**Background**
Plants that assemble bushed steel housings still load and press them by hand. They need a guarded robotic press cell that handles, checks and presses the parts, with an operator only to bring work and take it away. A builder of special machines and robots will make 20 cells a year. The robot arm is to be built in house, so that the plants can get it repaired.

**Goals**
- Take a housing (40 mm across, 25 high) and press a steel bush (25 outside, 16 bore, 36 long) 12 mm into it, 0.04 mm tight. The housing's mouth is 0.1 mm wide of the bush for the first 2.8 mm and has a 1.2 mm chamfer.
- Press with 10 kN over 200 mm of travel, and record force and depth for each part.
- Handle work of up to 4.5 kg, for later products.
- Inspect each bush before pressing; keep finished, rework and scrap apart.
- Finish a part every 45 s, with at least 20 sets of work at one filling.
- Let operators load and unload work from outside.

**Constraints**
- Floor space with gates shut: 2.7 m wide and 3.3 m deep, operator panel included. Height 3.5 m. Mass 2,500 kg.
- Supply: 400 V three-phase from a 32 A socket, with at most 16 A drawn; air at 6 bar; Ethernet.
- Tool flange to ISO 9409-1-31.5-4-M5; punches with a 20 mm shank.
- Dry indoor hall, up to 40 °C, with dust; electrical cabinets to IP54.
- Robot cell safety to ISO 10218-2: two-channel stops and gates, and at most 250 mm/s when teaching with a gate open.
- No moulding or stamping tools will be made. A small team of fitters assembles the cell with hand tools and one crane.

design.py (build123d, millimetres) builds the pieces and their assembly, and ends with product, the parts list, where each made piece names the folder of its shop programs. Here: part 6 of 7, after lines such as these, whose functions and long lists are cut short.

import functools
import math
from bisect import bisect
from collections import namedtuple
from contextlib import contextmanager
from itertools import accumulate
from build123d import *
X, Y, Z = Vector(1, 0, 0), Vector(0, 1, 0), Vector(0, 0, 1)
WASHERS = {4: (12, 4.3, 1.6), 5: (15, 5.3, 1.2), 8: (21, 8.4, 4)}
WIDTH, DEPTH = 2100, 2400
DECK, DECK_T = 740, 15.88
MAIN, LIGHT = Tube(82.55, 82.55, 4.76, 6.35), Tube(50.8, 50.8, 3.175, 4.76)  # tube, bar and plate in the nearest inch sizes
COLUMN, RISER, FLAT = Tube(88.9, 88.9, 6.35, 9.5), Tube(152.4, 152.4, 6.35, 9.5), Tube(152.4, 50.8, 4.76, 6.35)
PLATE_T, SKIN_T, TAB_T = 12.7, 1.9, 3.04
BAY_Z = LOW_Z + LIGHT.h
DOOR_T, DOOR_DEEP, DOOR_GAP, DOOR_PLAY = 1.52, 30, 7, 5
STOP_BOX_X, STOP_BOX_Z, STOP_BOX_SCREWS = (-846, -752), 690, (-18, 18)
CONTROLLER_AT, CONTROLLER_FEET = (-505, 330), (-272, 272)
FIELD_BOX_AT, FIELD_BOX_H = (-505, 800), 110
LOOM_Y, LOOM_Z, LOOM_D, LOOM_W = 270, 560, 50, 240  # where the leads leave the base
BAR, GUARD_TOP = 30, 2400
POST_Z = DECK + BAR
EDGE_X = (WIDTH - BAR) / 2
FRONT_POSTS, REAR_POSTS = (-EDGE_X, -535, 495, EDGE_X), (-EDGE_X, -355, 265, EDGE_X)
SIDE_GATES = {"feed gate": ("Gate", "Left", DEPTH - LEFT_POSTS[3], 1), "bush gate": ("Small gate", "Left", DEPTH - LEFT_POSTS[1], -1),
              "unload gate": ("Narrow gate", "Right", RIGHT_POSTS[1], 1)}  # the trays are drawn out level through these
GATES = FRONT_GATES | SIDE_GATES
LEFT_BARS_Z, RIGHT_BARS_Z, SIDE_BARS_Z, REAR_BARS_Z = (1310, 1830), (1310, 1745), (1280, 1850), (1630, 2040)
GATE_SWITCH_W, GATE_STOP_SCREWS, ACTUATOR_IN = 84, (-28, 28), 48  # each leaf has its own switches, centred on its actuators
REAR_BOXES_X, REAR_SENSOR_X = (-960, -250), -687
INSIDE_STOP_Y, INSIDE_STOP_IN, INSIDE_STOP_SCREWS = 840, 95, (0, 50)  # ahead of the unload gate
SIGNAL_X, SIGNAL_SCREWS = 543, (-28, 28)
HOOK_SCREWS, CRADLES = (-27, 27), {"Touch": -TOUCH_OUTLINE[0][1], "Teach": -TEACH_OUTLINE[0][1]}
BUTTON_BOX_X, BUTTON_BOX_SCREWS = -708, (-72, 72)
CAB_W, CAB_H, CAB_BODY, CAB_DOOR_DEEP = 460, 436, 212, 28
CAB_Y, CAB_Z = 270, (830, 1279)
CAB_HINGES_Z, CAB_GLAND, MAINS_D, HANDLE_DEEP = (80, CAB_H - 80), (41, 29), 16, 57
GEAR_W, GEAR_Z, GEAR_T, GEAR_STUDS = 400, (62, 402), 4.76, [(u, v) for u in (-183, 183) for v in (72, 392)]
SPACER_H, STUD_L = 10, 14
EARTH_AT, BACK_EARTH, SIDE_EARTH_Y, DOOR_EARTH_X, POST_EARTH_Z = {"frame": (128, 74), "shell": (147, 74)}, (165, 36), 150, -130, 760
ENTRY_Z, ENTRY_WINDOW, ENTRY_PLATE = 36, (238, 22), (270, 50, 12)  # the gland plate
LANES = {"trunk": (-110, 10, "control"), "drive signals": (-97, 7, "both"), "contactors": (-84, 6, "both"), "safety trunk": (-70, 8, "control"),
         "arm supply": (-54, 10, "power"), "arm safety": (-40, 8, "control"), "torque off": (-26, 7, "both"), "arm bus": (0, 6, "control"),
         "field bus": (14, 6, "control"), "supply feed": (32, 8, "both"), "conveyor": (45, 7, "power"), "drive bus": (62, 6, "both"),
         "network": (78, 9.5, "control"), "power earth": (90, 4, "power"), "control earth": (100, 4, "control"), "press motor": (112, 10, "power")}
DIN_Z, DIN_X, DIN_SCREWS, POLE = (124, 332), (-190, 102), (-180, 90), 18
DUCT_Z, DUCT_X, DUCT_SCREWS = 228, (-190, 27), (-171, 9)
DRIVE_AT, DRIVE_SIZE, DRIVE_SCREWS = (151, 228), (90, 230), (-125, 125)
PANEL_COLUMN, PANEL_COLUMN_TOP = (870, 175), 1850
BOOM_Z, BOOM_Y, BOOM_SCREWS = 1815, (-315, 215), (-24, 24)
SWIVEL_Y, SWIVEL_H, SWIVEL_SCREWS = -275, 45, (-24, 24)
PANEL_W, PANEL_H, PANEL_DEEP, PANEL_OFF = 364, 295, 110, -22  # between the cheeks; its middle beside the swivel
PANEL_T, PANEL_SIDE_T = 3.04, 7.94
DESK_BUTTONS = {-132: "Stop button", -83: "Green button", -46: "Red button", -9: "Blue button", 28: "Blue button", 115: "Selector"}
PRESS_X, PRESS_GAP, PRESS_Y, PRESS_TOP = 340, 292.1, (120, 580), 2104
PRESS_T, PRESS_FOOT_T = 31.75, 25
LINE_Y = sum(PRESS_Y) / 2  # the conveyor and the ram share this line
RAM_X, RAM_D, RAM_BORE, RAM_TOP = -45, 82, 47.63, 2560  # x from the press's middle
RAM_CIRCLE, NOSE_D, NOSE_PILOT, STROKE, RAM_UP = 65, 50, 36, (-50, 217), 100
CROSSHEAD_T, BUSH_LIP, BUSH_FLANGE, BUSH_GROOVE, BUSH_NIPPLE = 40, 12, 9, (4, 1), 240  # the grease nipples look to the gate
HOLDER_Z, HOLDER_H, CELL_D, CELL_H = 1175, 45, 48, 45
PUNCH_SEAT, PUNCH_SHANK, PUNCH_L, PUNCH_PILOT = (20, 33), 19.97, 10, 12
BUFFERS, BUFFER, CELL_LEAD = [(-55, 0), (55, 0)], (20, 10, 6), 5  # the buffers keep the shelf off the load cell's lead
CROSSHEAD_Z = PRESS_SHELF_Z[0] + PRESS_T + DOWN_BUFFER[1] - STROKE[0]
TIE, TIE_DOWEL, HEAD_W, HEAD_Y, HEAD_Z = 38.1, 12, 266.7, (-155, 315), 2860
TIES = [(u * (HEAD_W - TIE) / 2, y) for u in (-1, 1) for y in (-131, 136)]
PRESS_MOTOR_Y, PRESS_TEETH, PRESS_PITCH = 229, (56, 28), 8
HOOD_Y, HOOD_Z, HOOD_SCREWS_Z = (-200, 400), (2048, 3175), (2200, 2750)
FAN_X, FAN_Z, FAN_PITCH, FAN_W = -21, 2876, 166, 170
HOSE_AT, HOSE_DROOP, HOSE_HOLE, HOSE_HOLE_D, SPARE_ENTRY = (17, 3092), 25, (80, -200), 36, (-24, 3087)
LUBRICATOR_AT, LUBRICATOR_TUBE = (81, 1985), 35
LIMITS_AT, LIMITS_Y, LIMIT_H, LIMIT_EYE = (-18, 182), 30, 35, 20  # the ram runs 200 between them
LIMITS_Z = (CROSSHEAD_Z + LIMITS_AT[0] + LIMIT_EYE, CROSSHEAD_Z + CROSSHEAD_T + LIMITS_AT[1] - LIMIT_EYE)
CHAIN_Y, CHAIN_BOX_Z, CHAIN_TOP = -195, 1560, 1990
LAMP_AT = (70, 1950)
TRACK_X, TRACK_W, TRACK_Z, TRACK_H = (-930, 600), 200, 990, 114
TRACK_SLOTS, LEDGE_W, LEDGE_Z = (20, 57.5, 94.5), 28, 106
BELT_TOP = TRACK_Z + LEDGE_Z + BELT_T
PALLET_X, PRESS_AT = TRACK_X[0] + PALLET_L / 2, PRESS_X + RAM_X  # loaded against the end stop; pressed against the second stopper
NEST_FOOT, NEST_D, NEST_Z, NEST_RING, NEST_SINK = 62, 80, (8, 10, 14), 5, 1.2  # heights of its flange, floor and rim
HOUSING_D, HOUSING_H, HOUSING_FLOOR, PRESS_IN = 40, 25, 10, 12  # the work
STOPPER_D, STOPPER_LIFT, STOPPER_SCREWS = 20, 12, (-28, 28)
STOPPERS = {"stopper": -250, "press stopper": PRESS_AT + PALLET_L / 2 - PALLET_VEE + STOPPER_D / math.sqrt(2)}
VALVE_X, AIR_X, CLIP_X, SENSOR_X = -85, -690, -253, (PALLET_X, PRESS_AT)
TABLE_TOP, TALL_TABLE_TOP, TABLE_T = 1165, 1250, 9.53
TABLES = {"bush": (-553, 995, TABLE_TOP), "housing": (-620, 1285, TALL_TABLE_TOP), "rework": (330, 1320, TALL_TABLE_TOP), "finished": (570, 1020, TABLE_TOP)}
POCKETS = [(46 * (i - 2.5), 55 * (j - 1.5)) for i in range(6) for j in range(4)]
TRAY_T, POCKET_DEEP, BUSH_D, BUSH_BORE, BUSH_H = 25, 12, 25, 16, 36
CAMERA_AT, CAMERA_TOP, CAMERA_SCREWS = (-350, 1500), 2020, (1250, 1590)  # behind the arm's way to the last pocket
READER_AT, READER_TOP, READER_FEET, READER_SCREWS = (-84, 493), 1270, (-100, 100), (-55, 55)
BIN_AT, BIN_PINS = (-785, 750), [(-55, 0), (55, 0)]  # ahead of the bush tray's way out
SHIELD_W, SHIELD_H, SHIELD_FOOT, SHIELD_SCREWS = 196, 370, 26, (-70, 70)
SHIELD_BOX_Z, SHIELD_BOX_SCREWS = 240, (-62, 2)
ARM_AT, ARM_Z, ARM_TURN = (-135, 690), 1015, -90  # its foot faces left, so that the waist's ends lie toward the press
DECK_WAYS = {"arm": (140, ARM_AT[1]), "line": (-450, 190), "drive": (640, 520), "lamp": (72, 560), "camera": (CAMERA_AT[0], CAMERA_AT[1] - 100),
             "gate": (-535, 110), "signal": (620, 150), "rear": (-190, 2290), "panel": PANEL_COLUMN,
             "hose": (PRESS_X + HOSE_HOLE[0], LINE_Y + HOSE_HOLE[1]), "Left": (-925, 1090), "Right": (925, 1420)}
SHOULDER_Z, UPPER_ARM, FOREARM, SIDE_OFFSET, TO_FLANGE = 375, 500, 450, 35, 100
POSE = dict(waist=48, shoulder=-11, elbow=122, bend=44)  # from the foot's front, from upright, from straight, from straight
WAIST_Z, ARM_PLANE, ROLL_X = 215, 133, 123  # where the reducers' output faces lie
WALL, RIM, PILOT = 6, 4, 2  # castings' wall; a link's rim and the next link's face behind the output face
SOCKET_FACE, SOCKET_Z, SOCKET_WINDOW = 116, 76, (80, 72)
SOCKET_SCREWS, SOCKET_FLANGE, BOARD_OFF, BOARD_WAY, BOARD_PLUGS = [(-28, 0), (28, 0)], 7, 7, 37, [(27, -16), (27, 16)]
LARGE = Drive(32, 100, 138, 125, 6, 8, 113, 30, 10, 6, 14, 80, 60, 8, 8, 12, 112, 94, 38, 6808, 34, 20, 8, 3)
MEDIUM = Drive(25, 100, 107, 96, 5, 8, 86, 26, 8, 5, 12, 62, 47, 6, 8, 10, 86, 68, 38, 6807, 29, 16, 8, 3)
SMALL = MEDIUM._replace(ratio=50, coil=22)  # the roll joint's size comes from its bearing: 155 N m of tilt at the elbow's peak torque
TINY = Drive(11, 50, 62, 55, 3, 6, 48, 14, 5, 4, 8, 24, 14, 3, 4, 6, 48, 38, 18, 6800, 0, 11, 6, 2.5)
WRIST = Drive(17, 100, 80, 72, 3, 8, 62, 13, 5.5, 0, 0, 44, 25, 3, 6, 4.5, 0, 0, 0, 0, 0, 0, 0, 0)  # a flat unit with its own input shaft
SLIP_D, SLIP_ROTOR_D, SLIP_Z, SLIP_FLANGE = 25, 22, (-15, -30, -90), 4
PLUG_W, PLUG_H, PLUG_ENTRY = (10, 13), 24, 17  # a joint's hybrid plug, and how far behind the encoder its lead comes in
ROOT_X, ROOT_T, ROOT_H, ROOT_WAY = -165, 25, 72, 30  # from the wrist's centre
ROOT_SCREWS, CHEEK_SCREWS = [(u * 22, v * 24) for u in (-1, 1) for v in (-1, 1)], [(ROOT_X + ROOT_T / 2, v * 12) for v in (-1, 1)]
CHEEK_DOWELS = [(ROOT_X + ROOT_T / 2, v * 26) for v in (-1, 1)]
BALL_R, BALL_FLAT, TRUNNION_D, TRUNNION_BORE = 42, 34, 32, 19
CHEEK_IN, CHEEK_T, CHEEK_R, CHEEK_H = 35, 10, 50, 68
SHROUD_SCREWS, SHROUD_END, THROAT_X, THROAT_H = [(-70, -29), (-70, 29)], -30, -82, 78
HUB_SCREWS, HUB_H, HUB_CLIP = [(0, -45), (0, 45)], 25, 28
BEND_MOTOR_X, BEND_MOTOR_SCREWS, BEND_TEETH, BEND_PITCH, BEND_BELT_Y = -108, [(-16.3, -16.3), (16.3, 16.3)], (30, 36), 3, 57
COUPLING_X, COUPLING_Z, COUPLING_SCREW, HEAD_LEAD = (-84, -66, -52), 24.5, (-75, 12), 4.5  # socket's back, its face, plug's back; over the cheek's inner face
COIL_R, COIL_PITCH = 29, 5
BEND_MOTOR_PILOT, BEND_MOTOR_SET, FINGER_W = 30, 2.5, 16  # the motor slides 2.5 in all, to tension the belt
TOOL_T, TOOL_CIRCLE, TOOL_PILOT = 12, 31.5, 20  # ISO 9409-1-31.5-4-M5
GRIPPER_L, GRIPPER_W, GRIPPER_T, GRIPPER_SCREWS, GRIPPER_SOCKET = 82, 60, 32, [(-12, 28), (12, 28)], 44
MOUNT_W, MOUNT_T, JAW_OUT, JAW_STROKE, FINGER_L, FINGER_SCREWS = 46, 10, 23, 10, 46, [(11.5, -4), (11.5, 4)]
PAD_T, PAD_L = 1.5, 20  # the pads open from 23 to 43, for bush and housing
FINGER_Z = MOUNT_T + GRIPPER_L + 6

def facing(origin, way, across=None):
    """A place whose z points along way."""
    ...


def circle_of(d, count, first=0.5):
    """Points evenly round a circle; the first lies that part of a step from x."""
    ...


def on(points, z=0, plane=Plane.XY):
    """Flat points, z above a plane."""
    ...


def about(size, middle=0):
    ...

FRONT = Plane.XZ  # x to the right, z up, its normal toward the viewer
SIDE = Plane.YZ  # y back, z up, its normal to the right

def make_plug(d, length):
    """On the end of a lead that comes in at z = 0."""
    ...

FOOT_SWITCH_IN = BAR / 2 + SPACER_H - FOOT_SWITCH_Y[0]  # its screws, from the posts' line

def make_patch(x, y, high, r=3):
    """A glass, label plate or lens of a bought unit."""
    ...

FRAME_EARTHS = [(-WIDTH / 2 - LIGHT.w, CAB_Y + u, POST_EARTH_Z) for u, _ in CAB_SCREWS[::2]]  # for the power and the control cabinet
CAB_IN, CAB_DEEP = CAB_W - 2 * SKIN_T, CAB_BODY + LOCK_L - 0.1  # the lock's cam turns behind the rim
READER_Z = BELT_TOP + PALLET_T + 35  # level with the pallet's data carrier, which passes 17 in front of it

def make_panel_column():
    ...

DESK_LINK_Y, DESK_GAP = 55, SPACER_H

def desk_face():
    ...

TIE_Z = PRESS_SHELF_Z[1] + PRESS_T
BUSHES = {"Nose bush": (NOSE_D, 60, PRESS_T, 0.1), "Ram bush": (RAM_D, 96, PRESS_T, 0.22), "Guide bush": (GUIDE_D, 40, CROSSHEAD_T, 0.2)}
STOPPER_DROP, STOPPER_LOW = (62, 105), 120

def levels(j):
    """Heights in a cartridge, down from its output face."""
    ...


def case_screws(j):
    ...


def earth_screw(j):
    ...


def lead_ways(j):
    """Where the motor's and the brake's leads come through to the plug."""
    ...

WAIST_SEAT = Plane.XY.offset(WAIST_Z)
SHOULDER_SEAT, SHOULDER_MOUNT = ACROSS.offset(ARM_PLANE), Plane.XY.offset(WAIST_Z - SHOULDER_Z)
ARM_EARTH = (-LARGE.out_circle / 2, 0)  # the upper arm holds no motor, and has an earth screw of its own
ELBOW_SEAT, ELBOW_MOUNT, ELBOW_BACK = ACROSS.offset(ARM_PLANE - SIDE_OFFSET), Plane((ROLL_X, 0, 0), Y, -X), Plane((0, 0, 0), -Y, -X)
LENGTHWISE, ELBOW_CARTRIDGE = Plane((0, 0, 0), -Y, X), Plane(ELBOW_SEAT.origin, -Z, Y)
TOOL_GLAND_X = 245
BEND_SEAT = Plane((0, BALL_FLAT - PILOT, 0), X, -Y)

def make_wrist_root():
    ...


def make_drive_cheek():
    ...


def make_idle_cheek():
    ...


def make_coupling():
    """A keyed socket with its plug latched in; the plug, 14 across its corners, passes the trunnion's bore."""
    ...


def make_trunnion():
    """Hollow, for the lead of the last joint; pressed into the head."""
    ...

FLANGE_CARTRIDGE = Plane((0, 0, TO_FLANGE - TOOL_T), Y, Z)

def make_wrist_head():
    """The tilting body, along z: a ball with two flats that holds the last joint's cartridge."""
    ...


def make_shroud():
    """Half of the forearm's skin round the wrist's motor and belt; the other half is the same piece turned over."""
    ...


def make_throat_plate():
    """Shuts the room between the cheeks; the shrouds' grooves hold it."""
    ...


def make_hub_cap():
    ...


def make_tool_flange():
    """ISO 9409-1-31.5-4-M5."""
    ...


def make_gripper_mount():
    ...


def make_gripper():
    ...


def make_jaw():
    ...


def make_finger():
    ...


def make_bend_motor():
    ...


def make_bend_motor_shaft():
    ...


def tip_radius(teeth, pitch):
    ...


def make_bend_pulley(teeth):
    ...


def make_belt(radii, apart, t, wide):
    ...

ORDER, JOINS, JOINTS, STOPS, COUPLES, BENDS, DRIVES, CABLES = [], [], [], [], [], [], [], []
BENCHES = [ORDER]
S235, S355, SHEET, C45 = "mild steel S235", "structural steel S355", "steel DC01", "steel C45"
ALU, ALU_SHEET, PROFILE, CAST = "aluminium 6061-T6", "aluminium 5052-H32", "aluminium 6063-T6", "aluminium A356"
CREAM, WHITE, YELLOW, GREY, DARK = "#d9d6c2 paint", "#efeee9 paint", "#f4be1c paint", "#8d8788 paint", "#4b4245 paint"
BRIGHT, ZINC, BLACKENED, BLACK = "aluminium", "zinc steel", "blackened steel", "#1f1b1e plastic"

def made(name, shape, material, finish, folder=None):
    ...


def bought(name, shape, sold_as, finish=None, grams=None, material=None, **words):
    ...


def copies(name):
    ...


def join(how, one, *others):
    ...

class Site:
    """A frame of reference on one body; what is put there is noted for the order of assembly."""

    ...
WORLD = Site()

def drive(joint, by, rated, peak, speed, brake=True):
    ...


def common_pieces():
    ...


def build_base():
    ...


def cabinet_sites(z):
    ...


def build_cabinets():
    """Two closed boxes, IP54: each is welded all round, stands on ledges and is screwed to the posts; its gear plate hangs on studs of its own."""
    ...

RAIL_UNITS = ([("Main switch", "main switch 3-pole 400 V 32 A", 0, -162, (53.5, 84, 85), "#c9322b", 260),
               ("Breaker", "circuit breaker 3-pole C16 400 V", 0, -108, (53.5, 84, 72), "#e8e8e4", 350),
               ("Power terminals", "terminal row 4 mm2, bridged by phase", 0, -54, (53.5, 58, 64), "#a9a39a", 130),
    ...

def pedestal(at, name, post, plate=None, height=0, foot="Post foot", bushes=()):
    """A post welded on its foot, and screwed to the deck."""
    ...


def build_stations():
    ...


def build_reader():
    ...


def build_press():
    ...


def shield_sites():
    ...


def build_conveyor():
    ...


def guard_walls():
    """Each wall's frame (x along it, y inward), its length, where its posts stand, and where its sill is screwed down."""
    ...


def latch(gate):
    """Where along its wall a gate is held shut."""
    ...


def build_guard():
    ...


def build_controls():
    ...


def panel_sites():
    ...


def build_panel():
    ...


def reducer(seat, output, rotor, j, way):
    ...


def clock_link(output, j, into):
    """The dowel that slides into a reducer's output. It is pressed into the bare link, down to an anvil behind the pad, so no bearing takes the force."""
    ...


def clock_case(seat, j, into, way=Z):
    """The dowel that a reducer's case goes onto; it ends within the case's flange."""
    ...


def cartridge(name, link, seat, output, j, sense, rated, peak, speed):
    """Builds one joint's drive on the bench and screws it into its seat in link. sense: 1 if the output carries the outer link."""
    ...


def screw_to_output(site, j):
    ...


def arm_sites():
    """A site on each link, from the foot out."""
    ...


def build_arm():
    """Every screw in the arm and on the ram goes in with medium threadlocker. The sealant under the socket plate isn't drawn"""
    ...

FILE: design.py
def build_wrist(wrist, head, tool):
    metal = "#b5b0ae paint"
    for name, shape, finish in [("Wrist root", make_wrist_root(), BRIGHT), ("Drive cheek", make_drive_cheek(), BRIGHT),
                                ("Idle cheek", make_idle_cheek(), BRIGHT),
                                ("Wrist head", make_wrist_head(), BRIGHT), ("Gripper mount", make_gripper_mount(), BRIGHT),
                                ("Finger", make_finger(), "#5a5256 paint")]:
        made(name, shape, ALU, finish)
    made("Trunnion", make_trunnion(), "alloy steel 42CrMo4", "steel")
    made("Tool flange", make_tool_flange(), "stainless steel 303", "steel")
    made("Throat plate", make_throat_plate(), ALU_SHEET, YELLOW)
    made("Shroud", make_shroud(), "PA12", YELLOW)
    made("Hub cap", make_hub_cap(), "PA12", metal)
    for name, shape, finish, grams in (("Bend motor", make_bend_motor(), BLACK, 520), ("Bend motor shaft", make_bend_motor_shaft(), "steel", 25)):
        bought(name, shape, "servo motor 100 W 0.32 N m, 3000 rpm rated, 6000 at most, with brake and safety-rated absolute encoder", finish, grams)
    for teeth in BEND_TEETH:
        bought(f"Pulley {teeth}", make_bend_pulley(teeth), f"timing pulley {teeth}-3GT-6", BRIGHT, teeth // 2, "aluminium")
    bought("Bend belt", make_belt(tuple(tip_radius(n, BEND_PITCH) for n in BEND_TEETH), -BEND_MOTOR_X, 1.2, 6), "timing belt 315-3GT-6",
           "black rubber", 5, "rubber")
    for name, shape, finish, grams in (("Gripper", make_gripper(), "#4a4246 plastic", 730), ("Jaw", make_jaw(), "steel", 35)):
        bought(name, shape, "parallel gripper with servo motor 24 V 2 A, 300 N, 10 mm a jaw", finish, grams)
    bought("Finger pad", make_patch(about(FINGER_W), about(PAD_L), PAD_T, 1), "nitrile grip pad 16x20x1.5", "black rubber", 0.6, "rubber NBR")
    root = wrist.put("Wrist root", way=X)
    wrist.screws(5, 25, on(ROOT_SCREWS, ROOT_X + ROOT_T - 10, SIDE), -X)
    drive_side, idle_side = (wrist.at(facing((0, side * CHEEK_IN, 0), Y * side, X)) for side in (1, -1))
    for side in (drive_side, idle_side):
        side.dowels(5, 12, on(CHEEK_DOWELS, -6), Z, root)
    seat, output, motor = wrist.at(BEND_SEAT), head.at(BEND_SEAT), drive_side.at(Pos(BEND_MOTOR_X, 0, 0))
    with wrist.aside("wrist", Y, 150):
        clock_case(seat, WRIST, drive_side.put("Drive cheek"), -Z)
        _, flange, generator = reducer(seat, output, seat.at(body="bend input"), WRIST, -Z)
        seat.screws(WRIST.bolt, 12, on(case_screws(WRIST), -WRIST.nose_l - WRIST.flange_t), Z)
        with head.aside("pinned wrist head", -Y, 60):
            clock_link(output, WRIST, ball := head.put("Wrist head"))
        screw_to_output(output, WRIST)
        join("press", ball, trunnion := head.put("Trunnion", facing((0, -BALL_FLAT, 0), -Y, X), -Y))
        servo = motor.step([motor.copy("Bend motor"), motor.at(body="bend rotor").copy("Bend motor shaft")], -Z)
        motor.washers(4, on(BEND_MOTOR_SCREWS, CHEEK_T))
        motor.screws(4, 16, on(BEND_MOTOR_SCREWS, CHEEK_T + WASHERS[4][2]))
        lift = Pos(0, 0, BEND_BELT_Y - 1 - CHEEK_IN)
        pulleys = [site.at(body=body).put(f"Pulley {teeth}", lift)
                   for site, body, teeth in zip((drive_side, motor), ("bend input", "bend rotor"), BEND_TEETH)]
        join("glue", pulleys[0], generator)  # the flats carry the torque; retaining compound holds the pulleys endwise
        join("glue", pulleys[1], servo[1])
        BENCHES[-1].append({"put": [belt := drive_side.copy("Bend belt", Pos(0, 0, BEND_BELT_Y - CHEEK_IN) * Rot(0, 0, 180))], "in_place": "wound"})
        # The cartridge's lead is drawn out through the open trunnion as it slides in; a slit grommet then grips the lead there.
        cartridge("flange", ball, head.at(FLANGE_CARTRIDGE), tool, TINY, 1, 3.5, 8.3, 900)
        head.grommet(TRUNNION_BORE, HEAD_LEAD, 7, facing((0, 7 - BALL_FLAT, 0), -Y, X), trunnion, -Y)
    drive_side.screws(5, 20, on(CHEEK_SCREWS, CHEEK_T), standard="ISO10642")
    with idle_side.aside("idle cheek"):
        cheek_b = idle_side.put("Idle cheek")
        inner, outer = idle_side.bearing(6805, 0, "wrist head", -Z)
    join("press", outer, cheek_b)
    join("press", inner, trunnion)
    idle_side.screws(5, 20, on(CHEEK_SCREWS, CHEEK_T), standard="ISO10642")
    bought("Wrist coupling", make_coupling(), "keyed 8-pole socket and plug 400 V 3 A", BLACK, 9)
    idle_side.put("Wrist coupling")
    idle_side.screws(3, 12, on([COUPLING_SCREW], CHEEK_T + 4))
    wrist.put("Throat plate", SIDE.offset(THROAT_X - 3.5), Z, 90)
    for side, angle in ((drive_side, 0), (idle_side, 180)):
        side.put("Hub cap", Pos(0, 0, CHEEK_T))
        side.screws(3, 16, on(HUB_SCREWS, CHEEK_T + 12))
        wrist.at(Rot(angle, 0, 0)).put("Shroud", way=Y, travel=90)
        side.screws(4, 16, on(SHROUD_SCREWS, CHEEK_T + 10))
    mount_site = tool.at(Pos(0, 0, TOOL_T))
    with tool.aside("pinned tool flange", Z, 60):
        clock_link(tool, TINY, plate := tool.put("Tool flange"))
        mount_site.dowels(5, 12, [(TOOL_CIRCLE / 2, 0, -6)], Z, plate)
    screw_to_output(tool, TINY)
    mount_site.put("Gripper mount")
    mount_site.screws(5, 12, on(circle_of(TOOL_CIRCLE, 4), MOUNT_T - 5.5), sunk=32)
    jaws = [mount_site.at(Rot(0, 0, angle) * Pos(JAW_OUT, 0, FINGER_Z), body) for angle, body in ((0, "jaw"), (180, "other jaw"))]
    gripper, *sliders = mount_site.step([mount_site.copy("Gripper"), *(jaw.copy("Jaw") for jaw in jaws)], -Y)
    mount_site.screws(4, 16, [(x, 24, z) for x, z in GRIPPER_SCREWS], -Y)
    for jaw, slider in zip(jaws, sliders):
        finger = jaw.put("Finger")
        jaw.screws(3, 12, on(FINGER_SCREWS, 6))
        join("glue", finger, jaw.put("Finger pad", facing((0, 0, FINGER_L - PAD_L / 2), -X, Y), -X, 10))
        jaw.at(body="tool").joint(jaw.body, jaw.body, -X, kind="slide", range=[0, JAW_STROKE])
        drive(jaw.body, [gripper, slider], 150, 150, 60, False)  # with friction 0.6 the pads hold 180 N, four times the payload's weight
    seat.joint("bend input", "bend input", -Z)
    motor.joint("bend rotor", "bend rotor", Z)
    COUPLES.append({"follows": "bend input", "drive": "bend", "ratio": -WRIST.ratio, "between": [generator, flange], "unit": True})
    COUPLES.append({"follows": "bend rotor", "drive": "bend input", "between": pulleys[::-1], "belt": belt})
    # The motor has the 36 teeth and the reducer the 30, so the ratio is 83:1 in all, and top speed is 5970 rpm at the motor.
    drive("bend", servo, 16, 37, 430)  # the reducer's ratings; 0.32 N m at 70 % gives 18.7; the belt pulls 37 N at most


def build_cell():
    common_pieces()
    build_base()
    build_reader()
    build_arm()
    build_press()
    build_conveyor()
    build_stations()
    made("Panel column", make_panel_column(), S235, CREAM)
    pedestal(PANEL_COLUMN, "panel column", "Panel column", bushes=[(-COLUMN.w / 2, v, BOOM_Z) for v in BOOM_SCREWS])
    build_guard()
    build_cabinets()
    build_controls()
    build_panel()
    run_cables()


# ================================================================ cables
BLACK_LEAD, EARTH_LEAD, GREY_LEAD, ORANGE_LEAD, AIR_TUBE = "black rubber", "#9ab52c rubber", "#8a8a8a rubber", "#e07a1c rubber", "#3c5fa8 plastic"
SAFETY_LEAD, BUS_LEAD = "#e5c21e rubber", "#4f9a55 rubber"


def via(site, *points, radius=0):
    """Corners of a cable's way, each on a site's body."""
    return [(site.body, Vector(site.point(p)), radius) for p in points]


def headings(corners):
    return [(b[1] - a[1]).normalized() for a, b in zip(corners, corners[1:])]


def cable(d, finish, corners):
    """A cable along corners, which are rounded with three diameters or more."""
    ways = headings(corners)
    points = [(*corners[0][:2], ways[0])]
    for (body, p, radius), u, v in zip(corners[1:], ways, ways[1:]):
        leg = max(radius, 3.2 * d) * math.tan(math.radians(u.get_angle(v)) / 2)
        points += [(body, p - u * leg, u), (body, p + v * leg, v)] if leg > 2 else [(body, p, (u + v).normalized())]
    points.append((*corners[-1][:2], ways[-1]))
    CABLES.append({"d": d, "finish": finish, "through": [[body, [round(c, 2) for c in p], [round(c, 4) for c in way]] for body, p, way in points]})


def beside(corners, offset, radius):
    """The way of one lead of a bundle, which keeps its place in it round every corner."""
    ways, out = headings(corners), []
    for (body, p, _), u, v in zip(corners, ways[:1] + ways, ways + ways[-1:]):
        mitre = offset - u * (offset.dot(v) / (1 + u.dot(v)))
        out.append((body, p + mitre, radius))
        offset = mitre - v * mitre.dot(v)
    return out


# Hybrid torsion leads, each with three phases, earth, a brake pair and a screened encoder pair: 0.5 mm2 for waist and shoulder, 0.25 for the rest
THICK_LEAD, THIN_LEAD, TOOL_LEAD, BUNDLE = 8, 7, 4, 16  # the last: the circle that they lie on
SLEEVE_PLACES, ROOT_PLACE = [(-BUNDLE / 2, 0), (0, BUNDLE / 2), (3, -7.5), (-4, -7)], (6, -6)


def wire_arm():
    """A lead for each joint, one for the gripper and the upper arm's earth wire run as a bundle through the hollow joints, and fill a third of them"""
    foot, shoulder, upper, elbow, forearm, wrist, head, tool = arm_sites()
    seats = {"waist": (foot.at(WAIST_SEAT), LARGE), "shoulder": (shoulder.at(SHOULDER_SEAT), LARGE), "elbow": (elbow.at(ELBOW_CARTRIDGE), MEDIUM),
             "roll": (forearm.at(ELBOW_MOUNT), SMALL), "flange": (head.at(FLANGE_CARTRIDGE), TINY)}
    for seat, j in seats.values():
        z = levels(j)
        for (x, y), start, cores in zip(lead_ways(j), (z.coil - j.coil, z.brake), (3, 2)):  # three phases; both ends of the brake's coil
            for u, v in circle_of(1.8, cores):
                cable(1.5, GREY_LEAD, via(seat, (x + u, y + v, start), (x + u, y + v, z.encoder)))
        cable(1.5, EARTH_LEAD, via(seat, (*earth_screw(j), z.shield - 3 - j.small), (*earth_screw(j), z.encoder - 2), (x + PLUG_W[0] / 2, 0, z.encoder - 10),
                                   radius=12))

    def at_plug(name, *corners):
        """Corners (outward, across, behind the encoder) about the root of a joint's plug."""
        seat, j = seats[name]
        return via(seat, *((lead_ways(j)[0][0] + u, v, levels(j).encoder - deep) for u, v, deep in corners))

    def out_of_sleeve(name):
        """From the far side of the bundle, across its middle and into the plug."""
        return at_plug(name, (-lead_ways(seats[name][1])[0][0] - BUNDLE / 2, 0, PLUG_ENTRY), (-PLUG_W[0] / 2, 0, PLUG_ENTRY))

    trunk = via(foot, (0, SOCKET_FACE, SOCKET_Z), (0, 86, SOCKET_Z), (0, 52, 42), (0, 0, 42)) + via(shoulder, (0, 0, -120), (0, -55, -65), (0, -55, 0)) + \
        via(upper, (0, 0, 50), (UPPER_ARM, 0, 50)) + via(elbow, (0, -60, 0), (49, -60, 0), (85, 0, 0), (ROLL_X - 12, 0, 0))
    bend_lead, elbow_lead, roll_lead, tool_lead, shoulder_lead, flange_lead = (
        beside(trunk[::-1], Vector(elbow.way(Vector(0, u, v))) * BUNDLE / 2, 22)[::-1] for u, v in circle_of(BUNDLE, 6))
    # Four leads end on the slip ring's rotor, and go on from its housing.
    places = circle_of(BUNDLE - 2, 6)
    for lead, k, d, finish in ((bend_lead, 0, THIN_LEAD, ORANGE_LEAD), (roll_lead, 2, THIN_LEAD, ORANGE_LEAD), (tool_lead, 3, TOOL_LEAD, BLACK_LEAD),
                               (flange_lead, 5, THIN_LEAD, ORANGE_LEAD)):
        cable(d, finish, lead + via(elbow, (ROLL_X - SLIP_Z[0], *places[k])))
    roll_lead, bend_lead, flange_lead, tool_lead = (via(forearm, (ROLL_X - SLIP_Z[2], *place)) for place in SLEEVE_PLACES)
    cable(THICK_LEAD, ORANGE_LEAD, via(foot, (12, SOCKET_FACE, SOCKET_Z + 7), (12, 90, SOCKET_Z + 7)) +
          at_plug("waist", (0, 50, PLUG_ENTRY), (0, PLUG_W[1] / 2, PLUG_ENTRY)))
    cable(THICK_LEAD, ORANGE_LEAD, shoulder_lead[:5] + via(shoulder, (-5, -78, -51)) + at_plug("shoulder", (0, 0, PLUG_H + 48), (0, 0, PLUG_H)))
    cable(3, EARTH_LEAD, trunk[:7] + via(upper, (0, 0, 42), (*ARM_EARTH, 42), (*ARM_EARTH, PILOT + LARGE.grip + 4)))
    cable(THIN_LEAD, ORANGE_LEAD, elbow_lead[:9] + out_of_sleeve("elbow"))
    cable(THIN_LEAD, ORANGE_LEAD, roll_lead + out_of_sleeve("roll"))
    cable(THIN_LEAD, ORANGE_LEAD, bend_lead + via(wrist, (BEND_MOTOR_X - 20, *SLEEVE_PLACES[1])))
    cheek, r = wrist.at(facing((0, -CHEEK_IN, 0), -Y, X)), COIL_R
    cable(THIN_LEAD, ORANGE_LEAD, flange_lead + via(wrist, (ROOT_X - 15, *ROOT_PLACE), (-136, *ROOT_PLACE), (-136, -60.5, 0)) +
          via(cheek, (COUPLING_X[0], 0, COUPLING_Z)))
    # Over the bend's whole range the coil's radius goes from 23 to 34, inside the cap's 40; nothing twists.
    turns = [(-r / 2, -r), *[(r, -r), (r, r), (-r, r), (-r, -r)] * 2][:-1] + [(-r, 0), (0, 0)]
    coil = [(u, v, COUPLING_Z - COIL_PITCH * min(k, 8) / 4) for k, (u, v) in enumerate(turns)]
    cable(HEAD_LEAD, ORANGE_LEAD, via(cheek, (COUPLING_X[2], 0, COUPLING_Z), (-1.5 * r, 0, COUPLING_Z)) + via(cheek, *coil[:7], radius=r - 1) +
          via(cheek, *coil[7:]) + via(head, (0, lead_ways(TINY)[0][0] - PLUG_W[0] / 2, 0)))
    # Past its clip the gripper's lead is just long enough to wind round the gripper, and hangs no lower than the jaws.
    clip, socket = CHEEK_IN + CHEEK_T + HUB_CLIP, TOOL_T + GRIPPER_SOCKET
    cable(TOOL_LEAD, BLACK_LEAD, tool_lead + via(forearm, (TOOL_GLAND_X, *SLEEVE_PLACES[3]), (TOOL_GLAND_X, 0, -30), (TOOL_GLAND_X, 0, -40)) +
          via(forearm, (TOOL_GLAND_X, 0, -165), (320, 85, -130), (390, clip + 6, 0), radius=35) + via(wrist, (-20, clip, 0), (-10, clip, 0)) +
          via(wrist, (70, clip, 0), (140, 120, -40), radius=35) + via(tool, (0, 110, socket), (0, GRIPPER_T / 2 + 10, socket), radius=30))
    for k, (u, v) in zip((1, -1), BOARD_PLUGS):
        cable(3, GREY_LEAD, via(foot, (-13.2, SOCKET_FACE, SOCKET_Z + 1.6 * k), (-13.2, 84, SOCKET_Z + 1.6 * k), (-u, 84, SOCKET_Z - v),
                                (-u, SOCKET_FACE - BOARD_OFF - 1.6, SOCKET_Z - v)))
    x, y = DECK_WAYS["arm"]
    cable(26, BLACK_LEAD, via(WORLD, (-300, CONTROLLER_AT[1] + 130, 430), (-300, 560, 430), (x, y, 430), (x, y, ARM_Z + SOCKET_Z)) +
          via(foot, (0, SOCKET_FACE + TAB_T + 55, SOCKET_Z)))


FIELD_LEADS = []


def to_field_box(x, y, level=0):
    """The last corners of a lead, from above or below (x, y) to the next free port of the field box."""
    k = len(FIELD_LEADS)
    FIELD_LEADS.append(k)
    port, level = (FIELD_BOX_AT[0] - 240 + 20 * k, FIELD_BOX_AT[1] + 30 * (-1) ** k), level or 522 + 6.5 * (7 * k % 18)
    return via(WORLD, (x, y, level), (*port, level), (*port, BAY_Z + TAB_T + FIELD_BOX_H))


def down(way, du=0, dv=0, z=800, level=0):
    """Through a hole in the deck, and on to the field box."""
    x, y = DECK_WAYS[way][0] + du, DECK_WAYS[way][1] + dv
    return via(WORLD, (x, y, z)) + to_field_box(x, y, level)


def through_loom(x, y, level):
    """In through the base's side, and on to the field box behind the controller."""
    return via(WORLD, (x, y, LOOM_Z), (-990, y, LOOM_Z)) + to_field_box(-900, y, level)


def wire_cabinets():
    names = ("power", "control")
    plates = {name: cabinet_sites(z)[1] for name, z in zip(names, CAB_Z)}
    (power, control), (powered, controls) = plates.values(), RAIL_UNITS
    behind = -50  # the leads' way down, behind the gear plates' face
    x, top, drive_low = power.point((0, 0, behind))[0], BAY_Z + TAB_T + 258, DRIVE_AT[1] - DRIVE_SIZE[1] / 2

    def face(device, side, step=0):
        """The height of a device's upper (1) or lower (-1) terminals; with step, those of its narrower front."""
        _, _, row, _, (_, high, _), *_ = device
        return DIN_Z[row] + side * (high / 2 - 14 * step)

    def link(plate, d, ends, level, z, finish=BLACK_LEAD):
        """From a place on one device to a level, along it, and to a place on the next or into the servo drive's side."""
        legs = [[(u, face(device, math.copysign(1, level - DIN_Z[device[2]])), z), (u, level, z)] for device, u in ends]
        cable(d, finish, via(plate, *legs[0], *(legs[1][::-1] if legs[1:] else [(DRIVE_AT[0] - DRIVE_SIZE[0] / 2, level, z)])))

    for area, ends, level, z in POWER_LINKS:
        for k in range(3):
            link(power, CORE_D[area], [(powered[n], powered[n][3] + (k - 1) * POLE) for n in ends], level, z + k * (CORE_D[area] + 0.5))
    for k, ends in enumerate(CONTROL_LINKS):
        link(control, 3, [(controls[n], pole * POLE) for n, pole in ends], DUCT_Z, 14 + 3.5 * k)
    link(control, 6, ((controls[3], -45), (controls[4], 10)), GEAR_Z[1] + 5, 35, BUS_LEAD)  # the logic controller's patch lead

    def leave(name, cabinet, u, v, z, first=()):
        """From a terminal, down to the gland plate's level, along to the lead's own hole, and out through it."""
        lane = LANES[name][0]
        along = [(u, ENTRY_Z, z)] * (abs(u - lane) > 50)
        return via(plates[cabinet], *first, (u, v, z), *along, (lane, ENTRY_Z, z), (lane, ENTRY_Z, behind))

    def lead(name, finish, start, *rest):
        """A lead that starts in a cabinet, and goes on outside or ends in the other one."""
        cable(LANES[name][1], finish, leave(name, *start) + (leave(name, *rest)[::-1] if isinstance(rest[0], str) else rest[0]))

    y = lambda name: CAB_Y - LANES[name][0]
    to_controller = lambda name, port: via(WORLD, (x, y(name), LOOM_Z), (port, y(name), LOOM_Z), (port, y(name), top))
    below = lambda name, device, z: (LANES[name][0], face(device, -1), z)
    port = lambda u, v, z: ("control", controls[4][3] + u, DIN_Z[1] + v, z, [(controls[4][3] + u, DIN_Z[1] + v, controls[4][4][2])])
    # 400 V
    mains = [(powered[0][3], face(powered[0], -1)), (powered[0][3], CAB_GLAND[1]), (-CAB_W / 2 - 78, CAB_GLAND[1])]
    cable(MAINS_D, BLACK_LEAD, via(power, *on(mains, CAB_GLAND[0] - SKIN_T - SPACER_H - GEAR_T)) +
          via(WORLD, (-1142, 578, 700), (-1200, 600, 36), (-1200, 1500, 36)))
    lead("arm supply", GREY_LEAD, ("power", *below("arm supply", powered[2], 36)), to_controller("arm supply", -700))
    lead("supply feed", GREY_LEAD, ("power", 18, face(powered[7], -1), 30), "control", 48, face(controls[0], -1), 30)
    lead("press motor", ORANGE_LEAD, ("power", LANES["press motor"][0], drive_low, 60), through_loom(x, y("press motor"), 490))
    way, switch = DECK_WAYS["signal"], shield_sites()[1]
    lead("conveyor", GREY_LEAD, ("power", *below("conveyor", powered[5], 70)),
         via(WORLD, (x, y("conveyor"), LOOM_Z), (540, y("conveyor"), LOOM_Z - 12), (way[0] + 7, way[1], LOOM_Z - 12),
             (way[0] + 7, way[1], 800), (560, 150, 840), (560, 92, 860)) +
         via(switch, (-50, -16, 120), (-50, -16, SHIELD_BOX_Z - 75)))
    cable(7, GREY_LEAD, via(switch, (-10, -16, SHIELD_BOX_Z + 75), (-10, -16, SHIELD_H + 30)) +
          via(WORLD, (735, 190, 1140), (735, 190, 950), (695, 190, 950)))
    # 24 V and signals from the signal terminals: to the field box; and force, scale and limit switches to the servo drive
    lead("trunk", GREY_LEAD, ("control", *below("trunk", controls[2], 31)), through_loom(x, y("trunk"), 505))
    lead("drive signals", GREY_LEAD, ("control", *below("drive signals", controls[2], 24)), "power", 176, drive_low, 140)
    # The safety controller's own leads
    lead("safety trunk", SAFETY_LEAD, ("control", *below("safety trunk", controls[1], 40)), through_loom(x, y("safety trunk"), 520))
    lead("arm safety", SAFETY_LEAD, ("control", *below("arm safety", controls[1], 40)), to_controller("arm safety", -660))
    lead("torque off", SAFETY_LEAD, ("control", *below("torque off", controls[1], 40)), "power", 152, drive_low, 120)
    first, second, coils = powered[3][3], powered[4][3], [face(powered[3], side, 1) for side in (-1, 1)]
    lead("contactors", GREY_LEAD, ("control", *below("contactors", controls[1], 30)),
         "power", LANES["contactors"][0], coils[0] - 45, 80, [(second, coils[0], 80), (second, coils[0] - 22, 80)])
    cable(5, GREY_LEAD, via(power, (second, coils[1], 75), (second, coils[1] + 26, 75), (first, coils[1] + 26, 75), (first, coils[1], 75)))
    # Ethernet from the switch's front: to the arm's controller, the field box's switch, the servo drive, and the plant
    lead("arm bus", BUS_LEAD, port(-8, -27, 120), to_controller("arm bus", -620))
    lead("field bus", BUS_LEAD, port(6, -9, 120), through_loom(x, y("field bus"), 535))
    lead("drive bus", BUS_LEAD, port(-8, 9, 140), "power", 130, drive_low, 100)
    lead("network", GREY_LEAD, port(6, 27, 170),
         via(WORLD, (x, y("network"), 700), (-1140, y("network"), 700), (-1140, 680, 400), (-1140, 1400, 14), (-1140, 1500, 14)))
    for finish, z in ((BUS_LEAD, 100), (SAFETY_LEAD, 120)):  # bus and safe torque off go on to the inverter
        cable(6, finish, via(power, (130, drive_low + DRIVE_SIZE[1], z), (130, 410, z), (75, 410, z), (75, face(powered[5], 1, 1), z)))
    # Earth: the supply's core to the earth terminals; from each gear plate to the frame and to the shell; from each shell to its door
    cable(5, EARTH_LEAD, via(power, (-190, CAB_GLAND[1] + 4, 25), (-150, 16, 25), (74, 16, 25), (74, face(powered[8], -1), 25)))
    cable(3, EARTH_LEAD, via(control, (LANES["supply feed"][0] + 5, ENTRY_Z + 12, 26), (22, 68, 22), (22, face(controls[5], -1), 22)))
    stud = SPACER_H + STUD_L
    for name, z, (x0, y0, z0), out in zip(names, CAB_Z, FRAME_EARTHS[::-1], (35, 50)):
        site, plate = cabinet_sites(z)
        (u, v), way = EARTH_AT["frame"], name + " earth"
        lead(way, EARTH_LEAD, (name, u, v, 22, [(u, v, 2.5)]),
             via(WORLD, (x, y(way), z0 + out), (x0 - out, y(way), z0 + out), (x0 - out, y0, z0), (x0 - 6, y0, z0)))
        cable(4, EARTH_LEAD, via(plate, *on([EARTH_AT["shell"]], 2.5), *on([EARTH_AT["shell"], BACK_EARTH], 35)) +
              via(site, *on([BACK_EARTH], SKIN_T + stud, FRONT)))
        cable(4, EARTH_LEAD, via(site, *((u, -SIDE_EARTH_Y, v) for u, v in ((stud - CAB_IN / 2, CAB_H / 2), (-170, CAB_H / 2), (-150, CAB_H / 2 - 100)))) +
              via(site.at(body=name + " door"), *((DOOR_EARTH_X, DOOR_T + deep - CAB_DEEP, CAB_H / 2) for deep in (stud + 25, stud))))


# Wires between the devices in the cabinets. At 400 V each phase is a single core, and each switching device is entered on one face and left by the other.
CORE_D = {6: 5, 2.5: 3.6, 1.5: 3}  # H07V-K, by its mm2
# Section, devices (the servo drive where there is one only), the level that it runs at, height of the first core
POWER_LINKS = [(6, (0, 1), DUCT_Z - 6, 15),  # main switch, top, to the breaker's top
               (2.5, (1, 2), GEAR_Z[0], 15),  # breaker, bottom, to the terminals' bottom
               (2.5, (2, 3), DUCT_Z + 2, 15),  # terminals, top, to the first contactor's bottom
               (2.5, (3, 4), GEAR_Z[1] - 10, 15),  # its top to the second one's top
               (2.5, (4,), DUCT_Z - 2, 31),  # its bottom to the servo drive
               (2.5, (4, 6), DUCT_Z + 12, 15),  # and to the bottom of the inverter's breaker
               (1.5, (6, 5), GEAR_Z[1] + 3, 15),  # its top to the inverter's top
               (2.5, (2, 7), DUCT_Z - 12, 31)]  # terminals, top, to the top of the supply's breaker, from whose bottom the feed leaves
CONTROL_LINKS = [((0, 3), (2, -6)), ((2, -7), (1, -4)), ((2, -10), (3, -7)), ((2, -8), (4, 1)), ((1, -2), (3, -4))]  # device and slot, at each end

def wire_press():
    p = Site(Pos(PRESS_X, LINE_Y, 0))
    ram, (x, z), y = p.at(body="ram"), HOSE_AT, HOOD_Y[0]
    cable(22, BLACK_LEAD, via(p.at(Pos(x, y - 27, z) * Rot(0, HOSE_DROOP, 0)), (22, 0, 0), (92, 0, 0), radius=95) +
          via(p, (x + 106, y - 27, 2930), radius=300) +
          via(p, (x + 106, y - 27, 2010), (*HOSE_HOLE, 1915), (*HOSE_HOLE, 1797), (100, -208, 1667), (*HOSE_HOLE, 1527), (*HOSE_HOLE, 470)) +
          via(WORLD, (-100, 500, 470)) + to_field_box(-689, 640, 470))
    cable(12, ORANGE_LEAD, via(p, (x + 4, y - 40, z), (x + 4, -120, z), (90, 360, 3050), (90, 360, 2678), (90, PRESS_MOTOR_Y, 2678),
                               (RAM_X + 85, PRESS_MOTOR_Y, 2678)))
    cable(4, GREY_LEAD, via(p, (x - 7, y - 40, z), (x - 7, -130, z), (FAN_X, -130, FAN_Z + FAN_PITCH / 2), (FAN_X, y + 36, FAN_Z + FAN_PITCH / 2)))
    (u, v), nipple = LUBRICATOR_AT, (BUSHES["Ram bush"][1] + BUSH_FLANGE) / 2 + 9.5  # the grease tube to the bush behind the skirt
    cable(4, "white plastic", via(p, (u, TIES[0][1] - TIE / 2 - TAB_T, v - LUBRICATOR_TUBE), (u, -120, v - LUBRICATOR_TUBE)) +
          via(p.at(Pos(RAM_X, 0, TIE_Z + BUSH_LIP / 2) * Rot(0, 0, BUSH_NIPPLE)), (nipple + 30, 0, 0), (nipple, 0, 0)))
    outside, cell = PRESS_GAP / 2 + PRESS_T, HOLDER_Z + HOLDER_H + CELL_LEAD
    cable(8, BLACK_LEAD, via(p, (outside + 52, CHAIN_Y, CHAIN_BOX_Z + 42), (outside + 52, CHAIN_Y, CHAIN_TOP + 30),
                             (outside + 52, -262, CHAIN_TOP + 30), (60, -262, 1900),
                             (-110, -250, 1787), (-125, -150, 1675)) +
          via(ram, (-115, -70, CROSSHEAD_Z + CROSSHEAD_T + 8), (-115, -19, CROSSHEAD_Z + CROSSHEAD_T + 8)))
    cable(5, BLACK_LEAD, via(ram, (RAM_X, -24, cell), (RAM_X, -90, cell), (0, -130, cell - 45)) + via(p, (30, -150, 1330), (-74, -181, 1300)) +
          via(shield_sites()[0], (-30, -16, SHIELD_BOX_Z + 75)))
    cable(5, BLACK_LEAD, via(shield_sites()[0], (-60, -16, SHIELD_BOX_Z - 75), (-60, -16, 60), (-60, -85, 60)) + via(WORLD, (60, 110, 800)) +
          down("line", 8, -7))
    inside = 12 - PRESS_GAP / 2
    cable(4, BLACK_LEAD, via(p, (inside, LIMITS_Y, LIMITS_Z[1] - 10), (inside, LIMITS_Y, LIMITS_Z[0] + 10)))
    cable(4, BLACK_LEAD, via(p, (inside, LIMITS_Y - 9, LIMITS_Z[0] - 18), (inside, -250, LIMITS_Z[0] - 18), (outside + 40, -250, CHAIN_BOX_Z - 20),
                             (outside + 40, CHAIN_Y - 33, CHAIN_BOX_Z - 20)))
    cable(8, BLACK_LEAD, via(p, (outside + 30, CHAIN_Y + 20, CHAIN_BOX_Z - 42), (outside + 30, CHAIN_Y + 20, 830)) + down("signal", -3, 8))
    cable(16, "#4a4245 rubber", via(p, (-outside - 26, LAMP_AT[0], LAMP_AT[1] - 30), (-outside - 26, LAMP_AT[0], 1400), (-outside - 26, 150, 1200),
                                    (-outside - 26, 150, 960)) + down("lamp", 6, 0, 830, 500))


def wire_stations():
    w, front, z = WORLD, LINE_Y - TRACK_W / 2, TRACK_Z + TRACK_SLOTS[1]
    line = DECK_WAYS["line"][0]
    for x, out, (du, dv), level in zip(SENSOR_X, (8, 24), ((-8, 6), (0, 9)), (618, 625)):
        cable(4, BLACK_LEAD, via(w, (x, front - 8, TRACK_Z + TRACK_SLOTS[2] - 10), (x, front - 8, z)) +
              (via(w, (120, front - 8, z), (80, front - out, z)) if out > 8 else []) + via(w, (line + du, front - out, z)) + down("line", du, dv, 900, level))
    cable(4, BLACK_LEAD, via(w, (VALVE_X - 20, front - 10, 910), (VALVE_X - 20, front - 10, 815)) + down("line", 8, 3, 815))
    cable(6, AIR_TUBE, via(w, (AIR_X + 21, front - 27, 964), (-210, front - 27, 964), (-165, front - 12, 950), (VALVE_X - 42, front - 12, 950)))
    first, second = STOPPERS.values()
    port = lambda x: via(w, (x, LINE_Y - 30, 840), (x, LINE_Y - 30, TRACK_Z + TRACK_SLOTS[0] - STOPPER_LOW))
    cable(6, AIR_TUBE, via(w, (VALVE_X + 20, front - 10, 910), (VALVE_X + 20, front - 10, 840)) + port(first))
    cable(6, AIR_TUBE, via(w, (VALVE_X + 42, front - 14, 950), (-15, front - 16, 950), (-15, front - 16, 1033), (second - 55, front - 16, 1033),
                           (second - 55, front - 16, 840)) + port(second))
    x, y = line - 6, DECK_WAYS["line"][1] - 6
    cable(8, AIR_TUBE, via(w, (AIR_X - 21, front - 27, 964), (AIR_X - 50, front - 27, 964), (AIR_X - 50, y, 790), (x, y, 790), (x, y, LOOM_Z + 14),
                           (-900, LOOM_Y + 80, LOOM_Z + 14),
                           (-1090, LOOM_Y + 80, LOOM_Z + 14), (-1090, 620, 14), (-1090, 1500, 14)))
    cable(6, BLACK_LEAD, via(w, (READER_AT[0] + 70, READER_AT[1] - 40, READER_Z), (30, READER_AT[1] - 40, READER_Z), (62, 560, READER_Z - 40)) +
          down("lamp", -10, 0, 1000, 632))
    cable(6, BLACK_LEAD, via(w, (CAMERA_AT[0], CAMERA_AT[1] - 80, CAMERA_SCREWS[0] - 25), (CAMERA_AT[0], CAMERA_AT[1] - 80, 900)) + down("camera"))
    hubs, y = [x + 60 for x in REAR_BOXES_X], DEPTH - 2 * BAR - 17
    cable(5, GREY_LEAD, via(w, (hubs[0] + 55, y, REAR_BARS_Z[1]), (hubs[1] - 55, y, REAR_BARS_Z[1])))
    cable(4, GREY_LEAD, via(w, (REAR_SENSOR_X - 18, y + 7, REAR_BARS_Z[0]), (hubs[0] - 40, y + 7, REAR_BARS_Z[0]), (hubs[0] - 40, y + 7, REAR_BARS_Z[1] - 25)))
    cable(5, GREY_LEAD, via(w, (hubs[1], y, REAR_BARS_Z[1] - 25), (hubs[1], y, 900)) + down("rear"))


def wire_controls():
    w, top, y = WORLD, BAY_Z + TAB_T + 258, BAR + 11
    left = -WIDTH / 2
    cable(5, GREY_LEAD, via(w, (SIGNAL_X, BAR / 2 + 17, GUARD_TOP + 40), (SIGNAL_X, y + 14, GUARD_TOP + 40), (FRONT_POSTS[2], y, GUARD_TOP - 80),
                            (FRONT_POSTS[2], y, 900), (540, 130, 810)) +
          down("signal", -5, -8))
    walls, side, lead = guard_walls(), GATE_SWITCH_W / 2, "#5a5254 rubber"
    lintel, sill = (BAR / 2 + SPACER_H + 11, GUARD_TOP - BAR / 2), (FOOT_SWITCH_IN + 18, POST_Z + 20)
    switch = lambda gate: Site(walls[GATES[gate][1]][0] * Pos(latch(gate), 0, 0))
    cable(6, lead, via(switch("left gate"), (-side, *lintel), (-side - 30, *lintel), (-side - 70, y - BAR / 2, GUARD_TOP + 14)) +
          via(w, (FRONT_POSTS[1], y, GUARD_TOP + 14), (FRONT_POSTS[1], y, 850)) + down("gate"))
    cable(6, lead, via(switch("left gate"), (-side, *sill), (-390, *sill)) + down("gate", 8, 4, sill[1], 596))
    for level in (lintel, sill):  # the right leaf's switches lie in series with the left one's
        cable(6, lead, via(switch("left gate"), (side, *level)) + via(switch("right gate"), (-side, *level)))
    for (gate, (_, wall, _, hand)), du in zip(SIDE_GATES.items(), (6, -6, 6)):  # from the switch at a gate's head, down the post to the one at its foot, and on
        post = hand * (ACTUATOR_IN + BAR / 2)
        cable(6, lead, via(switch(gate), (hand * side, *lintel), (post, *lintel), (post, sill[0], SIDE_BARS_Z[1] + 60), (post, *sill), (hand * side, *sill)))
        cable(6, lead, via(switch(gate), (-hand * side, *sill), (-hand * (side + 40), *sill), (-hand * (side + 40), sill[0] + 50, sill[1])) +
              down(wall, du, z=sill[1]))
    x, behind = WIDTH / 2 - 2 * BAR - INSIDE_STOP_IN, INSIDE_STOP_Y - 15
    cable(5, GREY_LEAD, via(w, (x, behind, SIDE_BARS_Z[0] - 12), (x, behind, DECK + 20)) + down("Right", -8, 0, DECK + 20))
    touch, teach = LEFT_BARS_Z[1] - CRADLES["Touch"], LEFT_BARS_Z[0] - CRADLES["Teach"]
    cable(9, BLACK_LEAD, via(w, (-1000, -60, touch), (-1000, -60, touch - 80), (-1025, -20, 1450), (left - 16, -18, 1370), (left - 16, -18, 1200),
                             (left + 10, -22, 1060), (left + 4, -22, 700),
                             (left - 16, -12, 420), (left - 16, 20, 300), (left - 16, 195, 300)) + through_loom(left - 26, 195, 612))
    cable(9, BLACK_LEAD, via(w, (-1000, -62, teach), (-1000, -62, teach - 35), (left - 55, -55, 1125), (left + 2, -33, 1010), (left + 2, -33, 700),
                             (left - 28, -22, 420), (left - 28, 20, 285),
                             (left - 28, 215, 285), (left - 28, 215, LOOM_Z), (-740, 215, LOOM_Z), (-740, 215, top)))
    cable(4, GREY_LEAD, via(w, (BUTTON_BOX_X - 60, -BAR, 1285), (BUTTON_BOX_X - 60, -11, 1285), (-EDGE_X, -11, 1285), (-EDGE_X, -11, STOP_BOX_Z + 20),
                            (STOP_BOX_X[0] - 29, -11, STOP_BOX_Z + 20)))
    cable(4, GREY_LEAD, via(w, (STOP_BOX_X[0] + 29, -11, STOP_BOX_Z), (STOP_BOX_X[1] - 29, -11, STOP_BOX_Z)))
    cable(4, GREY_LEAD, via(w, (STOP_BOX_X[0] - 29, -8, STOP_BOX_Z), (left - 8, -8, STOP_BOX_Z), (left - 8, 20, 600)) +
          through_loom(left - 8, 175, 605))
    pivot, panel, desk = panel_sites()
    boom = SWIVEL_H + LIGHT.h
    cable(10, BLACK_LEAD, via(panel, (-PANEL_OFF, 45, -175), (-PANEL_OFF, 97, -175), (-PANEL_OFF, 97, -110), (-PANEL_OFF, PANEL_DEEP / 2, -35)) +
          via(pivot, (0, 0, boom + 60), (0, 80, boom + 60), (0, 200, boom + 15), (0, 330, boom + 15), (0, 390, boom + 100)) +
          down("panel", z=PANEL_COLUMN_TOP + 90))
    for k, u in enumerate(DESK_BUTTONS):
        x, back = 3 * k - 7.5, DOOR_T + (k == 0) - 45
        for v in (-1.5, 1.5):
            y = DESK_LINK_Y + v
            cable(2, GREY_LEAD, via(panel, (x, 45, v - 230), (x, y, v - 230), (x, y, -v - 330 - 8 * min(k, 5 - k))) +
                  via(desk.at(desk_face()), (u, -v, -62), (u, -v, back)))
    side = PANEL_W / 2 + PANEL_SIDE_T
    cable(4, "#5a5254 rubber", via(panel, (side, 30, -185), (side + 75, 30, -190), (side + 25, 30, -330), (side, 30, -330)))  # earths the desk


def run_cables():
    for name, sold_as, finish, grams, d, length, x in (("Mains plug", "CEE plug 400 V 32 A, five poles", "#c9322b plastic", 280, 72, 160, -1200),
                                                      ("Network plug", "Ethernet plug in a sealed shell", BLACK, 30, 28, 60, -1140),
                                                       ("Air coupling", "air coupling 6 bar", "brass", 110, 28, 60, -1090)):
        bought(name, make_plug(d, length), sold_as, finish, grams)
        WORLD.put(name, facing((x, 1500, d / 2), Y), Y, 100)
    wire_arm()
    wire_cabinets()
    wire_press()
    wire_stations()
    wire_controls()


def arm_pose(waist, shoulder, elbow, bend, roll=0, flange=0):
    """Joint values for angles that count as those of POSE do."""
    angles = dict(waist=waist, shoulder=shoulder, elbow=elbow, roll=roll, bend=bend, flange=flange)
    return {name: round(angle - POSE.get(name, 0), 3) for name, angle in angles.items()}


def reach_to(x, y, z):
    """The pose with the fingertips at a point, the gripper upright and its jaws along y."""
    dx, dy, up = x - ARM_AT[0], y - ARM_AT[1], z + TO_FLANGE + FINGER_Z + FINGER_L - ARM_Z - SHOULDER_Z
    out = math.sqrt(dx ** 2 + dy ** 2 - SIDE_OFFSET ** 2)
    heading = math.degrees(math.atan2(dy, dx) - math.atan2(SIDE_OFFSET, out)) % 360
    elbow = math.acos((out ** 2 + up ** 2 - UPPER_ARM ** 2 - FOREARM ** 2) / (2 * UPPER_ARM * FOREARM))
    shoulder = math.atan2(out, up) - math.atan2(FOREARM * math.sin(elbow), UPPER_ARM + FOREARM * math.cos(elbow))
    return arm_pose(heading - 270 - ARM_TURN, *map(math.degrees, (shoulder, elbow, math.pi - shoulder - elbow)), flange=heading - 90)


def visit(x, y, z, seconds, grips=0):
    """The arm comes over a place, goes down, closes on work of a diameter or lets go, and rises."""
    closed = JAW_OUT - PAD_T - grips / 2 if grips else 0
    over = reach_to(x, y, z + 70)
    return [(seconds, over), (0.15, reach_to(x, y, z)), (0.1, {"jaw": closed, "other jaw": closed}), (0.15, over)]


def pocket(table, number, grip):
    """Where the fingertips take work in a tray, so far above its foot."""
    (x, y, top), (u, v) = TABLES[table], POCKETS[number]
    return x + u, y + v, top + TRAY_T - POCKET_DEEP + grip


# One cycle: the arm sets a housing in the nest, shows a bush to the camera and starts it in the housing; the pallet runs under the press, which
# seats the bush, and comes back; the arm lays the finished part in its tray.
GRIP_Z = POCKET_DEEP + 2
OVER_BIN = reach_to(*BIN_AT, TABLE_TOP + 240)
IN_NEST = BELT_TOP + NEST_Z[1] + GRIP_Z
TOUCH = BELT_TOP + NEST_Z[1] + HOUSING_FLOOR + PRESS_IN + BUSH_H - (HOLDER_Z - PUNCH_L)  # the punch meets the bush
SHOW = [(0.3, {**arm_pose(-20, 0, 110, 70), "ram": RAM_UP, "press stopper": STOPPER_LIFT}),
        *visit(*pocket("housing", 12, GRIP_Z), 0.35, HOUSING_D), (0.2, OVER_BIN), *visit(PALLET_X, LINE_Y, IN_NEST, 0.25), (0.2, OVER_BIN),
        *visit(*pocket("bush", 12, GRIP_Z), 0.2, BUSH_D), (0.4, arm_pose(-70, -9, 110, 29, 75, 180)),
        *visit(PALLET_X, LINE_Y, IN_NEST + HOUSING_FLOOR + PRESS_IN, 0.45),
        (0.9, {"pallet": PRESS_AT - PALLET_X}), (0.25, {"ram": TOUCH}), (0.05, {"ram": TOUCH - NEST_SINK, "nest": NEST_SINK}),
        (0.2, {"ram": TOUCH - NEST_SINK - PRESS_IN, "bush": PRESS_IN}), (0.05, {"ram": TOUCH - PRESS_IN, "nest": 0}), (0.25, {"ram": RAM_UP}),
        (0.8, {"pallet": 0}), *visit(PALLET_X, LINE_Y, IN_NEST, 0.1, HOUSING_D),
        (0.3, arm_pose(0, 0, 110, 70, flange=90)), (0.4, arm_pose(-140, 0, 110, 70)), *visit(*pocket("finished", 2, GRIP_Z), 0.3)]

if __name__ == "__main__":
    build_cell()
    assembly = Compound(children=[
        *copies("Leg"),  # Leg
        *copies("Leg plate"),  # Leg plate
        *copies("Door sill"),  # Door sill
        *copies("Left front beam"),  # Left front beam
        *copies("Low side rail"),  # Low side rail
        *copies("Side beam"),  # Side beam
        *copies("Weld bush M8"),  # Weld bush M8
        *copies("Right front beam"),  # Right front beam
        *copies("Low cross rail"),  # Low cross rail
        *copies("Cross beam"),  # Cross beam
        *copies("Weld bush M6"),  # Weld bush M6
        *copies("Controller shelf"),  # Controller shelf
        *copies("Shelf rail"),  # Shelf rail
        *copies("Keeper"),  # Keeper
        *copies("Loom panel"),  # Loom panel
        *copies("Loom trim"),  # Loom trim
        *copies("Side panel"),  # Side panel
        *copies("Rear panel"),  # Rear panel
        *copies("Cabinet post"),  # Cabinet post
        *copies("Cabinet ledge"),  # Cabinet ledge
        *copies("Screw M6x25"),  # Screw M6x25
        *copies("Nut M20"),  # Nut M20
        *copies("Levelling foot"),  # Levelling foot
        *copies("Controller"),  # Controller
        *copies("Screw M5x12"),  # Screw M5x12
        *copies("Nut M5"),  # Nut M5
        *copies("Field box"),  # Field box
        *copies("Door washer"),  # Door washer
        *copies("Base door"),  # Base door
        *copies("Lock body"),  # Lock body
        *copies("Lock spindle"),  # Lock spindle
        *copies("Ring nut"),  # Ring nut
        *copies("Lock cam"),  # Lock cam
        *copies("Washer M5"),  # Washer M5
        *copies("Pivot screw"),  # Pivot screw
        *copies("Front deck"),  # Front deck
        *copies("Rear deck"),  # Rear deck
        *copies("Countersunk screw M8x25"),  # Countersunk screw M8x25
        *copies("Grommet 36x16"),  # Grommet 36x16
        *copies("Reader foot"),  # Reader foot
        *copies("Reader post"),  # Reader post
        *copies("Reader cap"),  # Reader cap
        *copies("Screw M8x25"),  # Screw M8x25
        *copies("Code reader"),  # Code reader
        *copies("Screw M5x16"),  # Screw M5x16
        *copies("Riser foot"),  # Riser foot
        *copies("Riser"),  # Riser
        *copies("Riser top"),  # Riser top
        *copies("Screw M12x40"),  # Screw M12x40
        *copies("Dowel 8x24"),  # Dowel 8x24
        *copies("Foot"),  # Foot
        *copies("Socket plate"),  # Socket plate
        *copies("Arm socket"),  # Arm socket
        *copies("Nut M4"),  # Nut M4
        *copies("Board spacer"),  # Board spacer
        *copies("Foot board"),  # Foot board
        *copies("Screw M3x12"),  # Screw M3x12
        *copies("Button screw M4x10"),  # Button screw M4x10
        *copies("Dowel 5x24"),  # Dowel 5x24
        *copies("Large motor housing"),  # Large motor housing
        *copies("Large stator"),  # Large stator
        *copies("Large rotor shaft"),  # Large rotor shaft
        *copies("Large rotor"),  # Large rotor
        *copies("Bearing 6808 inner"),  # Bearing 6808 inner
        *copies("Bearing 6808 outer"),  # Bearing 6808 outer
        *copies("Wave washer 52"),  # Wave washer 52
        *copies("Large end shield"),  # Large end shield
        *copies("Grommet 5x8"),  # Grommet 5x8
        *copies("Large brake"),  # Large brake
        *copies("Large brake disc"),  # Large brake disc
        *copies("Screw M3x16"),  # Screw M3x16
        *copies("Large encoder"),  # Large encoder
        *copies("Large encoder ring"),  # Large encoder ring
        *copies("Large reducer"),  # Large reducer
        *copies("Large reducer output"),  # Large reducer output
        *copies("Large wave generator"),  # Large wave generator
        *copies("Large seal"),  # Large seal
        *copies("Shoulder"),  # Shoulder
        *copies("Upper arm"),  # Upper arm
        *copies("Screw M4x8"),  # Screw M4x8
        *copies("Forearm"),  # Forearm
        *copies("Grommet 8x12"),  # Grommet 8x12
        *copies("Dowel 4x20"),  # Dowel 4x20
        *copies("Small motor housing"),  # Small motor housing
        *copies("Small stator"),  # Small stator
        *copies("Small rotor shaft"),  # Small rotor shaft
        *copies("Small rotor"),  # Small rotor
        *copies("Bearing 6807 inner"),  # Bearing 6807 inner
        *copies("Bearing 6807 outer"),  # Bearing 6807 outer
        *copies("Wave washer 47"),  # Wave washer 47
        *copies("Medium end shield"),  # Medium end shield
        *copies("Medium brake"),  # Medium brake
        *copies("Medium brake disc"),  # Medium brake disc
        *copies("Medium encoder"),  # Medium encoder
        *copies("Medium encoder ring"),  # Medium encoder ring
        *copies("Small reducer"),  # Small reducer
        *copies("Small reducer output"),  # Small reducer output
        *copies("Small wave generator"),  # Small wave generator
        *copies("Slip ring"),  # Slip ring
        *copies("Slip ring rotor"),  # Slip ring rotor
        *copies("Grommet 26x10"),  # Grommet 26x10
        *copies("Screw M5x25"),  # Screw M5x25
        *copies("Medium seal"),  # Medium seal
